Subject: 100 mL gastight syringe for our sampling kits

Hello,

We sell gas and liquid sampling kits to process laboratories. We need a reusable gastight glass syringe with a Luer lock outlet. It must take 100 mL in one stroke, correct to 1% and readable to 2 mL. We expect to sell 2,000 a year.

Technicians work it by hand or in a syringe pump, at 15 to 60 °C. It must hold 6 bar and full suction. With the outlet open, the plunger should need no more than 35 N. No more than 0.4 mL may stay inside when it is emptied. Samples are gases, water, ethanol and common solvents, and they must touch no metal. Users take the syringe apart without tools to rinse it.

The pump has 115 mm of travel and pushes with up to 700 N. Its cradle takes cylinders up to 50 mm across, and its slot takes a finger flange up to 6 mm thick. The kit case has room for 225 mm with the plunger home. Please stay under 550 g, and make sure the syringe doesn't roll off a bench.

Needles and stopcocks have female Luer lock fittings to ISO 80369-7. The male cone is therefore 3.925 to 4.027 mm at its tip, with a 6% taper at least 7.5 mm long, and stands at least 2.1 mm past the collar. The collar's thread is right hand with two starts, 2.5 mm pitch and 5 mm lead, 8.0 mm at the root and 7.0 mm at the crests.

A scientific glass and turning shop will make it. They can spend 5,000 euros on tooling and have one person for assembly. We need a works cost of about 80 euros.

Regards,
Purchasing, sampling products

The designer's answer:

**A bore the pump can push**

The pump sets the proportions. With 115 mm of travel, 100 mL needs a bore of at least 33.3 mm. A 40 mm bore would shorten the stroke to 80 mm, but 6 bar on it makes 754 N, more than the pump's 700 N. I take 35 mm. The area is 962 mm², the stroke 104 mm and the force at 6 bar 577 N, or about 600 N with seal drag. Marks every 2 mL then stand 2.08 mm apart.

The barrel is borosilicate glass 3.3, 41 mm outside. At 6 bar the hoop stress at the bore is 0.6 × (41² + 35²) / (41² − 35²) = 3.8 MPa, against the 7 MPa I allow for this glass. A 2 mm wall would reach 5.6 MPa and leave little for the load of the seals.

**Sealing gas with a plunger that slides**

A ground glass plunger needs a liquid film to hold gas, so I use a PTFE tip. A solid PTFE plug is simple, but from 15 to 60 °C it grows by 0.2 mm or more, at least twice the overlap that I want on the glass. It also creeps and has nothing to press it out again.

The tip is therefore a cup with a 0.65 mm wall. One land, 0.5 mm wide and 0.1 mm larger than the bore, stands over a bought FKM O-ring squeezed about 17%. The ring doesn't slide and stays out of the sample. Taking 2.6 N per mm of rim and a friction of 0.08, drag is 110 × 2.6 × 0.08 = 23 N, with perhaps 28 N to start. Both are estimates.

The cup snaps over a barb on the stem, so a worn tip can be replaced. The stem's nose pushes on the cup's floor. A 2.5 mm hole through stem and button vents the space behind it.

**Steering the plunger at full draw**

At 100 mL the button stands about 124 mm outside the bore's straight part. The stem is its own bearing, 34.8 mm across under a 0.03 mm PTFE coat, which leaves 0.07 mm a side. The 157 mm barrel keeps 31 mm of stem in the bore at the last mark. A 10 N side push then gives reactions of about 49 and 39 N and adds 7 N of drag. With only 15 mm of guide it would add 14 N and pass the 35 N limit.

The stem is aluminium 6061-T6, bored 29 mm. Left solid it would add about 235 g and break the mass limit. A stem and button in one would have to start from 45 mm bar. A separate button glued in saves about 200 g of bar per syringe and closes the bored end.

**Closing the front without metal in the sample**

A PTFE plug fills the front of the bore. Its solid body is 0.3 mm smaller than the bore, so heat can't make it strain the glass. The thin edge of a dish in its face is 0.3 mm larger than the bore and seals, and pressure adds to its grip. An FFKM O-ring behind it is the second seal. The plug's rim is trapped between glass and cap, which holds it against suction.

An empty dish would hold 2.2 mL. The tip therefore has a matching 30 degree nose that lands on the dish's floor while the reading edge is still 0.5 mm from the lip.

**An outlet that locks and comes off**

A metal Luer cone would touch the sample, and a glass one would be fragile under a lock. The cone is PCTFE, stiffer than PTFE, with a 1.8 mm passage. It is pressed into a black PEEK hub that carries the lock thread. Brass would cut faster and cost less, but its collar would get wet whenever the syringe is dipped without a needle.

The PEEK collar has a 1.25 mm wall outside the thread's root, where brass could do with 0.5 mm. A fitting locked on with 100 N mm pulls on it with about 70 N, or 2 MPa. The clamp force below puts about 8 MPa on the hub's neck. Both are low for PEEK.

The hub screws into the cap by M8 x 0.75 and clamps the cone's head on the PTFE plug. At 200 N mm, finger tight, the clamp force is about 200 / (0.15 × 8) = 170 N, or 7 MPa on the seat. The hub's band stays 0.5 mm clear of the cap, so the user can take up creep by tightening.

**Holding steel to glass**

Threads in glass raise its stress, and tie rods would hide the scale and fill the pump cradle. I glue the cap and the finger flange on with flexible epoxy, 0.2 mm thick, over ends ground to 40.4 mm. Both are stainless steel 430, which expands about half as much as brass and so loads the glass less.

The worst load comes when the pump runs the plunger into its front stop with the full 700 N. The cap's joint carries that over about 850 mm², or 0.82 MPa in shear, and the flange's joint over 1,040 mm², or 0.67 MPa. Whether the epoxy carries this at 60 °C without creeping isn't shown yet and must be tested. The flange's inner lip bears on the glass only when the plunger is drawn; when the pump delivers, the glue takes the load.

The flange is 53 mm round and 5 mm thick, with two flats 45 mm apart. The cap is 45 mm across, so the syringe lies level on both and doesn't roll.

**Two thousand a year without moulds**

The tooling money rules out moulds and dies, and PTFE can't be injection moulded anyway. The barrel is tube shrunk hot on a mandrel, annealed, honed and ground at its ends. The scale is engraved 0.1 mm deep and enamelled. A numeral every 10 mL, cut in straight strokes 3 mm high, saves the user from counting up to 50 marks. Everything else is turned from bar or rod, with reliefs behind the threads and lead-ins for the seals; the flange's flats are milled. Only the two O-rings are bought.

**Order of assembly**

1. Put the FFKM ring on the plug and push the plug into the barrel up to its rim.
2. Glue the cap on in a centring jig, with epoxy on the glass only.
3. Glue the flange on over a mandrel, with a flat in line with the scale. Both joints cure cold, so one person can work in batches.
4. Press the cone into the hub and screw the hub in.
5. Glue the button into the stem, fit the FKM ring and snap the tip on.
6. Insert the plunger, test for leaks and weigh delivered water.

**Check against the brief**

- Volume: 104 mm of stroke gives 100.1 mL, met at nominal size. The 1% is to be tested by weighing.
- Reading to 2 mL: met by the marks, with a numeral every 10 mL.
- 6 bar and full suction, 15 to 60 °C: to be tested. The weakest place is the zero mark. There pressure gives 3.2 MPa and the plug's lip perhaps 2 MPa more, before any notch effect of the engraving. That effect must be worked out: a factor above 1.3 would pass the 7 MPa, and the marks and numerals there would have to be printed, not cut. The program's rating of 6.9 bar and 10 to 70 °C adds a margin, also to be tested.
- Plunger force, 35 N: to be tested. Running drag is about 23 N, or 30 N with a side push. Starting with a side push comes to about 35 N, with no margin. To gain some, the O-ring needs a deeper groove and less squeeze, as far as the leak test allows.
- Left inside: 0.19 mL round the nose and 0.08 mL in the passage, about 0.27 mL of the 0.4 mL allowed, met.
- No metal in the sample: met while the front seals hold. Dipped without a needle, the syringe wets only the PCTFE cone and the PEEK hub, provided it goes in no deeper than 17 mm. The steel cap begins behind that.
- Apart without tools: met for plunger and hub. The plunger pulls out and the hub unscrews. The front plug stays in.
- Pump: 104 of 115 mm travel, 600 of 700 N, 45 of 50 mm largest cylinder and 5 of 6 mm flange, all met.
- Length 202 of 225 mm and mass about 465 of 550 g, summed from the volumes: met. Rolling: met by flats 28 mm wide.
- Luer: 3.96 mm tip (3.925 to 4.027), 9 mm of taper (at least 7.5) and 2.3 mm proud (at least 2.1), met with the specified thread.
- Tooling: no moulds, only jigs and mandrels; not costed.
- Works cost: not costed. The separate thumb button and the turned parts serve it; the PEEK hub adds to it. Before release, quotes must be set against the 80 euros, and against the 5,000 euros for tooling.

One weak spot I can't accept. There is no rear stop, so the plunger's seal leaves the bore if it is pulled about 39 mm past the last mark, and the plunger comes right out at 48 mm. At 6 bar, 577 N can shoot it at someone. Before release, flange and stem must get a rear stop that comes off by hand and is tested against that force and the blow. The blow is the hard part. If the pump lets go of 50 mL of gas at 6 bar, the plunger reaches the last mark with about 15 J. A stop with 2 mm of give would meet that with 7,500 N on average, or 7 MPa in the flange's glue, ten times what the pump puts there. So the buffer, the catch and the flange's joint have to be worked out together. The model below doesn't have the rear stop yet.

The other weak spots stay open too. Undoing a tight fitting can loosen the hub, so the user must hold the hub until the cap gets a catch for it that opens by hand. The epoxy and the PTFE rule out autoclaving and soaking. The front plug is trapped behind the glued cap for life, so it can't be taken out to rinse or renew. Purchasing must be asked whether these two limits will do; there is no answer yet.

design.py (build123d, millimetres) builds the pieces and their assembly, and ends with product, the parts list, where each made piece names the folder of its shop programs. Its other words: bodies: what moves as one, the first standing still; joins: how the copies of a body hold; joints: a tree, each at 0 in the pose drawn; holds_by: the pair that keeps a setting, or hand, or load; stops: copies that meet at the end of a range; order: each copy with the way it comes from, and how far; show: about six seconds of the product at work; comes_out: pulls right out; yearly: how many are made in a year; spec: the ratings, loads, sizes and flows of such a product.

FILE: design.py
"""Gastight glass syringe, 100 mL, with a removable Luer lock. Every piece but the O-rings is built along X, outlet toward -X."""
from math import pi, radians, tan

from build123d import *


# Barrel
BARREL_D, BORE, BARREL_L = 41, 35, 157
LEAD_L, LEAD_H = 1.5, 0.5  # lead-in at both ends of the bore
MILLILITRES, DIVISIONS, MAIN_EVERY = 100, 50, 5
STROKE = round(MILLILITRES * 1000 / (pi * BORE**2 / 4))
TICK_W, TICK_DEPTH = 0.4, 0.1  # engraved just deep enough to hold the enamel
TICK_CUTS = [(1, -3), (MAIN_EVERY, 5)]  # every nth mark, degrees from the top
DIGIT_BAR, DIGIT_PITCH, DIGIT_ANGLE = 1.3, 2.3, 18  # numerals beside the long marks, cut in straight strokes
BARS = {"a": (0, 1), "b": (0.5, 0.5), "c": (0.5, -0.5), "d": (0, -1), "e": (-0.5, -0.5), "f": (-0.5, 0.5), "g": (0, 0)}
DIGITS = ["abcdef", "bc", "abdeg", "abcdg", "bcfg", "acdfg", "acdefg", "abc", "abcdefg", "abcdfg"]  # the strokes of 0 to 9
END_D, RUN_OUT = 40.4, 1  # both ends are ground true to the bore for their fittings
GLUE_D = END_D + 0.4  # flexible epoxy, cured cold; its 0.2 line takes up the small mismatch of 430 steel and glass
SLIP_D = BORE - 0.3  # solid PTFE still clears the bore at 70 C
CORD, GROOVE_W, LAND_W = 2, 2.65, 0.5  # both O-rings, their grooves and both sealing lands
NOSE_SLOPE = tan(radians(30))  # the tip's nose and the dish that takes it
EDGE, RAMP = 0.3, 0.6

# Front cap and front seal
CAP_D, CAP_L, CAP_CHAMFER = 45, 12, 0.8
CAP_FLOOR = 4
SEAL_L, RIM_D, RIM_L = 10.5, GLUE_D - 0.6, 1  # the rim pads the glass and still clears the cap's bore at 70 C
DISH_L, DISH_FALL = 2.5, 0.2  # the floor falls to the outlet
DISH_D = SLIP_D - 2 * DISH_L * NOSE_SLOPE
SEAL_LIP_D = BORE + 0.3  # the dish's thin edge is sprung into the bore, and pressure adds to its grip
SEAL_GROOVE_D, SEAL_GROOVE_AT, SEAL_RING = 31.8, 3.5, 31  # a second seal behind the lip, squeezed 19%
POCKET_D = 8.5  # its floor is the seat of the cone's head

# Lock hub; the collar is an ISO 80369-7 Luer lock: right hand, two starts
BAND_D, BAND_L = 11.5, 6  # the knurl is drawn plain
COLLAR_D, COLLAR_L = 10.5, 9  # leaves the PEEK a 1.25 wall outside the thread's root
LOCK_ROOT, LOCK_CREST, LOCK_PITCH, LOCK_STARTS = 8, 7, 2.5, 2
LOCK_GROOVE, LOCK_FLANK = 1.5, 30  # width at the root and flank angle
LOCK_L, LOCK_DEPTH = 6, 10  # thread, then its relief
HUB_THREAD, HUB_PITCH, HUB_SHANK = 8, 0.75, 5  # M8 x 0.75
HUB_NECK_D, HUB_NECK_L, HUB_BORE = 6.9, 1.3, 4.6
HUB_GAP = 0.5  # the band stands clear of the cap, so the thread loads only the seat and can take it up

# Luer cone: ISO 80369-7 male, 6% taper
LUER_D, LUER_TAPER, LUER_L, LUER_PROUD = 3.96, 0.06, 9, 2.3
SHANK_D, SHANK_AT, PASSAGE_D = HUB_BORE + 0.05, LUER_PROUD + LOCK_DEPTH, 1.8  # pressed into the hub
HEAD_D, HEAD_L, SQUEEZE = 6.5, 1.5, 0.05  # finger tight, the head dents the front seal with 170 N
CONE_L = LUER_PROUD + COLLAR_L + BAND_L + HUB_SHANK
POCKET_L = HUB_SHANK - HUB_GAP + HEAD_L - SQUEEZE - CAP_FLOOR

# Finger flange
FLANGE_D, FLANGE_L, FLATS, FLANGE_CHAMFER = 53, 5, CAP_D, 0.5
RING_D, RING_L = 44.5, 5.5
LIP_D, LIP_L = BORE + 2 * LEAD_H, 2  # the lip bears on the glass and stays clear of tip and stem

# Plunger; the tip is measured from its reading edge
TIP_L, TIP_FLOOR, CUP_D = 10, 0.5, 33.4
NOSE_L = DISH_L + 0.5  # the nose lands in the dish and spares the lip
NOSE_D = SLIP_D - 2 * NOSE_L * NOSE_SLOPE
LAND_D, LAND_AT = BORE + 0.1, 2.8  # one narrow land, on the thin wall over the O-ring
BEAD_D, BEAD_L, SNAP_ROOM = 32.5, 2.5, 0.15  # the bead snaps behind the stem's barb
MOUTH_D, MOUTH_ANGLE = 33.6, 20  # ISO 3601-2 lead-in; the pilot spreads it wider than the O-ring before they meet
MOUTH_L = EDGE + (MOUTH_D - BEAD_D) / 2 / tan(radians(MOUTH_ANGLE))
PILOT_D, PILOT_L = CUP_D + 0.02, 1  # grips the tip, and backs its wall ahead of the land against pressure and cold
GROOVE_D, TIP_RING = 30.1, 30  # squeezed 17%
BARB_D, BARB_AT = CUP_D - 0.2, TIP_L - TIP_FLOOR - BEAD_L - SNAP_ROOM  # leaves the wall room to give
NECK_D, SPIGOT_L = BEAD_D - 0.2, TIP_L - TIP_FLOOR + 0.1
STEM_D, STEM_L = BORE - 0.2, 160.5  # the stem's black PTFE coat runs in the bore and guides the plunger
HOLLOW_D, HOLLOW_L, SOCKET_D, SOCKET_L = 29, 145, 30, 13
VENT_D, CENTRE_D = 2.5, 4  # vents the tip through stem and button
BUTTON_D, BUTTON_L, BUTTON_R = 44, 8, 1
PLUG_D, PLUG_L = SOCKET_D - 0.1, SOCKET_L - 1  # epoxied into the stem

# Places along the axis, from the cap's face
AXIS_Z = CAP_D / 2
BARREL_X = CAP_FLOOR + RIM_L
CONE_X = HUB_SHANK - HUB_GAP
DISH_X = CAP_FLOOR + SEAL_L - DISH_L
ZERO_X = DISH_X + NOSE_L
FLANGE_X = BARREL_X + BARREL_L + LIP_L - FLANGE_L
STEM_X = ZERO_X + TIP_FLOOR
BUTTON_X = STEM_X + STEM_L
PULL_OUT = FLANGE_X + FLANGE_L - DISH_X
UNSCREW = 360 * 7
FRONT_END, REAR_END = CAP_L - BARREL_X, FLANGE_X - RING_L - BARREL_X  # on the barrel, where its ground ends stop
TICKS = [ZERO_X - BARREL_X + STROKE * i / DIVISIONS for i in range(DIVISIONS + 1)]


def make_barrel():
    r, ri, end = BARREL_D / 2, BORE / 2, END_D / 2
    with BuildPart() as barrel:
        with BuildSketch():
            Polygon((0, end), (0, ri + LEAD_H), (LEAD_L, ri), (BARREL_L - LEAD_L, ri), (BARREL_L, ri + LEAD_H), (BARREL_L, end),
                    (REAR_END, end), (REAR_END - RUN_OUT, r), (FRONT_END + RUN_OUT, r), (FRONT_END, end), align=None)
        revolve(axis=Axis.X)
        # A short mark every 2 mL; a second cut lengthens it every 10 mL
        for every, angle in TICK_CUTS:
            with Locations(Rot(angle, 0, 0)):
                with Locations([(x, 0, r - TICK_DEPTH) for x in TICKS[::every]]):
                    Box(TICK_W, r, 1, align=(Align.CENTER, Align.CENTER, Align.MIN), mode=Mode.SUBTRACT)
        # A numeral every 10 mL, upright with the outlet on the left
        strokes = []
        for i, x in enumerate(TICKS[::MAIN_EVERY]):
            number = str(i * MAIN_EVERY * MILLILITRES // DIVISIONS)
            for n, digit in enumerate(number):
                middle = x + (n - (len(number) - 1) / 2) * DIGIT_PITCH
                for u, v in [BARS[name] for name in DIGITS[int(digit)]]:
                    strokes.append(Location((middle + u * DIGIT_BAR, v * DIGIT_BAR, 0), (0, 0, 90 if u else 0)))
        with BuildSketch(Plane(Rot(DIGIT_ANGLE, 0, 0)).offset(r - TICK_DEPTH)):
            with Locations(strokes):
                Rectangle(DIGIT_BAR + TICK_W, TICK_W)
        extrude(amount=1, mode=Mode.SUBTRACT)
    return barrel.part


def make_front_cap():
    with BuildPart() as cap:
        with BuildSketch() as section:
            Polygon((0, HUB_THREAD / 2), (CAP_FLOOR, HUB_THREAD / 2), (CAP_FLOOR, GLUE_D / 2),
                    (CAP_L, GLUE_D / 2), (CAP_L, CAP_D / 2), (0, CAP_D / 2), align=None)
            chamfer(section.vertices().group_by(Axis.Y)[-1].sort_by(Axis.X)[0], CAP_CHAMFER)
            chamfer(section.vertices().group_by(Axis.X)[-1], EDGE)
        revolve(axis=Axis.X)
    return cap.part


def make_front_seal():
    floor, land = SEAL_L - DISH_L, SEAL_L - LAND_W
    with BuildPart() as seal:
        with BuildSketch() as section:
            Polygon((0, RIM_D / 2), (0, POCKET_D / 2), (POCKET_L, POCKET_D / 2), (POCKET_L, PASSAGE_D / 2),
                    (floor - DISH_FALL, PASSAGE_D / 2), (floor, DISH_D / 2), (SEAL_L, SLIP_D / 2), (SEAL_L, SEAL_LIP_D / 2),
                    (land, SEAL_LIP_D / 2), (land - RAMP, SLIP_D / 2), (RIM_L, SLIP_D / 2), (RIM_L, RIM_D / 2), align=None)
            chamfer(section.vertices().group_by(Axis.X)[0], EDGE)
            with Locations((SEAL_GROOVE_AT, SEAL_GROOVE_D / 2)):
                Rectangle(GROOVE_W, CORD, align=Align.MIN, mode=Mode.SUBTRACT)
        revolve(axis=Axis.X)
    return seal.part


def make_lock_hub():
    nose, lead = -BAND_L - COLLAR_L, LOCK_PITCH * LOCK_STARTS
    root, crest = LOCK_ROOT / 2, LOCK_CREST / 2
    # One turn of the lock thread's ridge, its foot sunk in the wall
    with BuildPart() as ridge:
        with BuildLine():
            Helix(lead, lead, crest)
        with BuildSketch(Plane.XZ):
            foot = LOCK_PITCH - LOCK_GROOVE + EDGE * tan(radians(LOCK_FLANK))
            with Locations((crest, 0)):
                Trapezoid(foot, root - crest + EDGE / 2, 90 - LOCK_FLANK, rotation=90, align=(Align.CENTER, Align.MAX))
        sweep(is_frenet=True)
    with BuildPart() as lock:
        with Locations([Location((nose + turn * LOCK_PITCH, 0, 0), (0, 90, 0)) for turn in range(-2, 3)]):
            add(ridge.part)
        with Locations((nose + EDGE, 0, 0)):
            Box(LOCK_L - EDGE, COLLAR_D, COLLAR_D, align=(Align.MIN, Align.CENTER, Align.CENTER), mode=Mode.INTERSECT)
    with BuildPart() as hub:
        with BuildSketch() as section:
            Polygon((nose, root), (nose + LOCK_DEPTH, root), (nose + LOCK_DEPTH, HUB_BORE / 2),
                    (HUB_SHANK, HUB_BORE / 2), (HUB_SHANK, HUB_THREAD / 2), (HUB_NECK_L, HUB_THREAD / 2),
                    (HUB_NECK_L, HUB_NECK_D / 2), (0, HUB_NECK_D / 2), (0, BAND_D / 2), (-BAND_L, BAND_D / 2),
                    (-BAND_L, COLLAR_D / 2), (nose, COLLAR_D / 2), align=None)
            chamfer(section.vertices().group_by(Axis.Y)[-1], EDGE)
            chamfer(section.vertices().group_by(Axis.X)[0].sort_by(Axis.Y)[-1], EDGE / 2)
            chamfer(section.vertices().group_by(Axis.X)[-1].sort_by(Axis.Y)[-1], HUB_PITCH * 2 / 3)
            chamfer(section.vertices().group_by(Axis.X)[-1].sort_by(Axis.Y)[0], EDGE)
        revolve(axis=Axis.X)
        add(lock.part)
    return hub.part


def make_luer_cone():
    with BuildPart() as cone:
        with BuildSketch() as section:
            Polygon((-CONE_L, LUER_D / 2), (-CONE_L, PASSAGE_D / 2), (HEAD_L, PASSAGE_D / 2), (HEAD_L, HEAD_D / 2),
                    (0, HEAD_D / 2), (0, SHANK_D / 2), (SHANK_AT - CONE_L, SHANK_D / 2),
                    (LUER_L - CONE_L, (LUER_D + LUER_TAPER * LUER_L) / 2), align=None)
            chamfer(section.vertices().group_by(Axis.X)[-1].sort_by(Axis.Y)[-1], EDGE)
        revolve(axis=Axis.X)
    return cone.part


def make_finger_flange():
    seat = FLANGE_L - LIP_L
    with BuildPart() as flange:
        with BuildSketch() as section:
            Polygon((-RING_L, GLUE_D / 2), (seat, GLUE_D / 2), (seat, LIP_D / 2), (FLANGE_L, LIP_D / 2),
                    (FLANGE_L, FLANGE_D / 2), (0, FLANGE_D / 2), (0, RING_D / 2), (-RING_L, RING_D / 2), align=None)
            chamfer(section.vertices().group_by(Axis.Y)[-1], FLANGE_CHAMFER)
            chamfer(section.vertices().group_by(Axis.X)[-1].sort_by(Axis.Y)[0], FLANGE_CHAMFER)
            chamfer(section.vertices().group_by(Axis.X)[0], EDGE)
        revolve(axis=Axis.X)
        # Two flats keep it from rolling
        Box(FLANGE_D, 2 * FLANGE_D, FLATS, mode=Mode.INTERSECT)
    return flange.part


def make_plunger_tip():
    wall, bead = SLIP_D / 2, TIP_L - BEAD_L
    with BuildPart() as tip:
        with BuildSketch():
            Polygon((TIP_L, wall), (LAND_AT + LAND_W + RAMP, wall), (LAND_AT + LAND_W, LAND_D / 2), (LAND_AT, LAND_D / 2),
                    (LAND_AT - RAMP, wall), (0, wall), (-NOSE_L, NOSE_D / 2), (-NOSE_L, 0), (TIP_FLOOR, 0),
                    (TIP_FLOOR, CUP_D / 2), (bead, CUP_D / 2), (bead, BEAD_D / 2), (TIP_L - MOUTH_L, BEAD_D / 2),
                    (TIP_L - EDGE, MOUTH_D / 2), (TIP_L, MOUTH_D / 2 + EDGE), align=None)
        revolve(axis=Axis.X)
    return tip.part


def make_plunger_stem():
    back, floor, socket = PILOT_L + GROOVE_W, STEM_L - HOLLOW_L, STEM_L - SOCKET_L
    with BuildPart() as stem:
        with BuildSketch() as section:
            Polygon((0, PILOT_D / 2), (0, CENTRE_D / 2), ((CENTRE_D - VENT_D) / 2, VENT_D / 2), (floor, VENT_D / 2),
                    (floor, HOLLOW_D / 2), (socket, HOLLOW_D / 2), (socket, SOCKET_D / 2), (STEM_L, SOCKET_D / 2),
                    (STEM_L, STEM_D / 2), (SPIGOT_L, STEM_D / 2), (SPIGOT_L, NECK_D / 2), (BARB_AT, NECK_D / 2), (BARB_AT, BARB_D / 2),
                    (back, BARB_D / 2), (back, GROOVE_D / 2), (PILOT_L, GROOVE_D / 2), (PILOT_L, PILOT_D / 2), align=None)
            chamfer(section.vertices().group_by(Axis.Y)[-1].sort_by(Axis.X)[0], EDGE)
            chamfer(section.vertices().group_by(Axis.X)[-1], EDGE)
            chamfer(section.vertices().group_by(Axis.X)[0].sort_by(Axis.Y)[-1], EDGE)
        revolve(axis=Axis.X)
    return stem.part


def make_thumb_button():
    with BuildPart() as button:
        with BuildSketch() as section:
            Polygon((-PLUG_L, VENT_D / 2), (BUTTON_L, VENT_D / 2), (BUTTON_L, BUTTON_D / 2), (0, BUTTON_D / 2),
                    (0, PLUG_D / 2), (-PLUG_L, PLUG_D / 2), align=None)
            fillet(section.vertices().group_by(Axis.Y)[-1], BUTTON_R)
            chamfer(section.vertices().group_by(Axis.X)[0].sort_by(Axis.Y)[-1], RAMP)
        revolve(axis=Axis.X)
    return button.part


def make_o_ring(groove_d):
    # Stretched on its groove, but not flattened
    with BuildPart() as ring:
        Torus((groove_d + CORD) / 2, CORD / 2)
    return ring.part


if __name__ == "__main__":
    assembly = Compound(children=[
        Location((BARREL_X, 0, AXIS_Z)) * make_barrel(),  # Barrel-1
        Location((CAP_FLOOR, 0, AXIS_Z)) * make_front_seal(),  # Front seal-1
        Location((CAP_FLOOR + SEAL_GROOVE_AT + GROOVE_W / 2, 0, AXIS_Z), (0, 90, 0)) * make_o_ring(SEAL_GROOVE_D),  # Front O-ring-1
        Location((0, 0, AXIS_Z)) * make_front_cap(),  # Front cap-1
        Location((FLANGE_X, 0, AXIS_Z)) * make_finger_flange(),  # Finger flange-1
        Location((-HUB_GAP, 0, AXIS_Z)) * make_lock_hub(),  # Lock hub-1
        Location((CONE_X, 0, AXIS_Z)) * make_luer_cone(),  # Luer cone-1
        Location((ZERO_X, 0, AXIS_Z)) * make_plunger_tip(),  # Plunger tip-1
        Location((STEM_X, 0, AXIS_Z)) * make_plunger_stem(),  # Plunger stem-1
        Location((STEM_X + PILOT_L + GROOVE_W / 2, 0, AXIS_Z), (0, 90, 0)) * make_o_ring(GROOVE_D),  # O-ring-1
        Location((BUTTON_X, 0, AXIS_Z)) * make_thumb_button(),  # Thumb button-1
    ])


def thread(male, d, pitch, start, end):
    return [{"male": male, "d": d, "pitch": pitch, "from": [start, 0, 0], "to": [end, 0, 0]}]


def stroke(act, at, curve):
    # The O-ring rubs on nothing: it adds to the drag by pressing the tip's wall on the glass
    return {"act": act, "joint": "plunger.slide", "from": curve[0][0], "to": curve[-1][0], "grip": "Thumb button-1", "at": at,
            "hold": "Finger flange-1", "by": [TIP_SEAL, ["O-ring-1", "Plunger tip-1"]], "curve": curve, "source": "worked"}


RATED_BAR = 6.9
FRONT, REAR = [-1, 0, 0], [1, 0, 0]
THUMB = [BUTTON_X + BUTTON_L, 0, AXIS_Z]
BUTTON_RIM = [BUTTON_X + BUTTON_L / 2, -BUTTON_D / 2, AXIS_Z]
KNURL = [-HUB_GAP - BAND_L / 2, -BAND_D / 2, AXIS_Z]
TIP_SEAL, HUB_SEAT = ["Plunger tip-1", "Barrel-1"], ["Luer cone-1", "Front seal-1"]
TAPERS = ["Luer cone-1", "Luer hub-1"]  # the second is the hub of a needle or fitting, sold apart and not drawn
RUNNING, BREAKAWAY, HOME = 23, 28, 35  # newtons; the O-ring gives two thirds of the drag, the tight land the rest
ENTERS = BARREL_X + BARREL_L - ZERO_X - LAND_AT  # the stroke at which the land stands at the barrel's mouth
FINGER_TIGHT, SEATING = 200, 75  # N mm, and the degrees over which the front seal dents and bows like a spring

product = {
    "name": "Gastight glass syringe, 100 mL, Luer lock",
    "yearly": 2000,
    "pieces": {
        "Barrel": {"folder": "barrel", "material": "borosilicate glass 3.3", "finish": "clear"},
        "Front seal": {"folder": "front_seal", "material": "PTFE", "finish": "white plastic"},
        "Front cap": {"folder": "front_cap", "material": "stainless steel 430", "finish": "polished stainless steel",
                      "threads": thread(False, HUB_THREAD, HUB_PITCH, 0, CAP_FLOOR)},
        "Finger flange": {"folder": "finger_flange", "material": "stainless steel 430", "finish": "polished stainless steel"},
        "Lock hub": {"folder": "lock_hub", "material": "PEEK", "finish": "black plastic",
                     "threads": thread(True, HUB_THREAD, HUB_PITCH, HUB_NECK_L, HUB_SHANK)},
        "Luer cone": {"folder": "luer_cone", "material": "PCTFE", "finish": "white plastic"},
        "Plunger tip": {"folder": "plunger_tip", "material": "PTFE", "finish": "white plastic"},
        "Plunger stem": {"folder": "plunger_stem", "material": "aluminium 6061-T6", "finish": "black PTFE coat"},
        "Thumb button": {"folder": "thumb_button", "material": "aluminium 6061-T6", "finish": "black anodised"},
        "O-ring": {"bought": f"ORING {TIP_RING}x{CORD}", "material": "rubber FKM"},
        "Front O-ring": {"bought": f"ORING {SEAL_RING}x{CORD}", "material": "rubber FFKM"},
    },
    "bodies": {
        "barrel": ["Barrel-1", "Front seal-1", "Front O-ring-1", "Front cap-1", "Finger flange-1"],
        "hub": ["Lock hub-1", "Luer cone-1"],
        "plunger": ["Plunger stem-1", "Plunger tip-1", "O-ring-1", "Thumb button-1"],
    },
    "joins": [
        ["Front seal-1", "Barrel-1", "press"],  # by its lip only
        ["Front cap-1", "Barrel-1", "glue"],  # centred in a jig; epoxy on the glass only, so the room round the seal's rim stays dry
        ["Finger flange-1", "Barrel-1", "glue"],
        ["Luer cone-1", "Lock hub-1", "press"],
        ["Plunger tip-1", "Plunger stem-1", "snap"],
        ["Thumb button-1", "Plunger stem-1", "glue"],
    ],
    "joints": [
        {"name": "plunger", "type": "turn-slide", "on": "barrel", "moves": "plunger", "at": [ZERO_X, 0, AXIS_Z], "axis": REAR,
         "range": [0, PULL_OUT], "comes_out": True, "holds_by": TIP_SEAL},
        # The thread clamps the cone's head on the front seal, which seals the outlet and holds the hub
        {"name": "hub", "type": "screw", "on": "barrel", "moves": "hub", "at": [0, 0, AXIS_Z], "axis": FRONT,
         "pitch": HUB_PITCH, "range": [0, UNSCREW], "comes_out": True, "holds_by": HUB_SEAT},
    ],
    "stops": [
        {"joint": "plunger.slide", "at": 0, "between": ["Plunger tip-1", "Front seal-1"]},
        {"joint": "hub", "at": 0, "between": HUB_SEAT},
    ],
    "order": [
        {"put": ["Barrel-1"]},
        {"group": "seal", "steps": [{"put": ["Front seal-1"]}, {"put": ["Front O-ring-1"], "from": REAR, "travel": 15}]},
        {"put": ["@seal"], "from": FRONT, "travel": 20},
        {"put": ["Front cap-1"], "from": FRONT, "travel": 20},
        {"put": ["Finger flange-1"], "from": REAR, "travel": 20},
        {"group": "hub", "steps": [{"put": ["Lock hub-1"]}, {"put": ["Luer cone-1"], "from": REAR, "travel": 35}]},
        {"put": ["@hub"], "from": FRONT, "travel": 20},
        {"group": "plunger", "steps": [
            {"put": ["Plunger stem-1"]},
            {"put": ["Thumb button-1"], "from": REAR, "travel": 20},
            {"put": ["O-ring-1"], "from": FRONT, "travel": 15},
            {"put": ["Plunger tip-1"], "from": FRONT, "travel": 20}]},
        {"put": ["@plunger"], "from": REAR, "travel": PULL_OUT + 10},
    ],
    "show": [
        {"move": {"plunger.slide": STROKE}, "seconds": 2.5},
        {"move": {"plunger.slide": STROKE / 2}, "seconds": 1.75},
        {"move": {"plunger.slide": 0}, "seconds": 1.75},
    ],
    "spec": {
        "mates": [["Luer cone-1", "luer male"], ["Luer cone-1", "luer male lock"]],  # the lock's collar is on Lock hub-1
        "wetted": ["Barrel-1", "Front seal-1", "Front O-ring-1", "Luer cone-1", "Lock hub-1", "Plunger tip-1"],
        "meets": ["water", "ethanol", "solvents"],
        "range_c": [10, 70],
        "bar": RATED_BAR,
        "loads": [{"in": "Barrel-1", "bar": RATED_BAR}],
        "flows": [{"of": "water", "bar": RATED_BAR, "in": [CONE_X - CONE_L + 1, 0, AXIS_Z], "out": [DISH_X - 1, 0, AXIS_Z],
                   "open": {"plunger.slide": STROKE}, "bore": 1.5}],
        "acts": [
            {"act": "seat the hub", "joint": "hub", "from": UNSCREW, "to": 0, "grip": "Lock hub-1", "at": KNURL,
             "hold": "Front cap-1", "by": [HUB_SEAT], "curve": [[UNSCREW, 5], [SEATING, 5], [0, FINGER_TIGHT]], "source": "worked"},
            stroke("insert the plunger", THUMB,
                   [[PULL_OUT, 0], [ENTERS, 0], [ENTERS - LEAD_L, BREAKAWAY], [ENTERS - 3, RUNNING], [1, RUNNING], [0, HOME]]),
            {"act": "luer lock on", "mate": "luer female lock", "from": 180, "to": 0, "hold": "Lock hub-1",
             "by": [TAPERS], "curve": [[180, 2], [15, 5], [0, 100]], "source": "worked"},
            stroke("syringe plunger draw", BUTTON_RIM, [[0, 0], [0.3, BREAKAWAY], [2, RUNNING], [STROKE, RUNNING]]),
            stroke("syringe plunger deliver", THUMB,
                   [[STROKE, 0], [STROKE - 0.3, BREAKAWAY], [STROKE - 2, RUNNING], [1, RUNNING], [0, HOME]]),
            {"act": "luer lock off", "mate": "luer female lock", "from": 0, "to": 180, "hold": "Lock hub-1",
             "by": [TAPERS], "curve": [[0, 80], [15, 5], [180, 2]], "source": "worked"},
            stroke("pull the plunger out to clean", BUTTON_RIM,
                   [[0, 0], [0.3, BREAKAWAY], [2, RUNNING], [ENTERS - LEAD_L, RUNNING], [ENTERS, 0], [PULL_OUT, 0]]),
            {"act": "unscrew the hub to clean", "joint": "hub", "from": 0, "to": UNSCREW, "grip": "Lock hub-1", "at": KNURL,
             "hold": "Front cap-1", "by": [HUB_SEAT], "curve": [[0, 0.8 * FINGER_TIGHT], [SEATING, 5], [UNSCREW, 5]], "source": "worked"},
        ],
    },
}
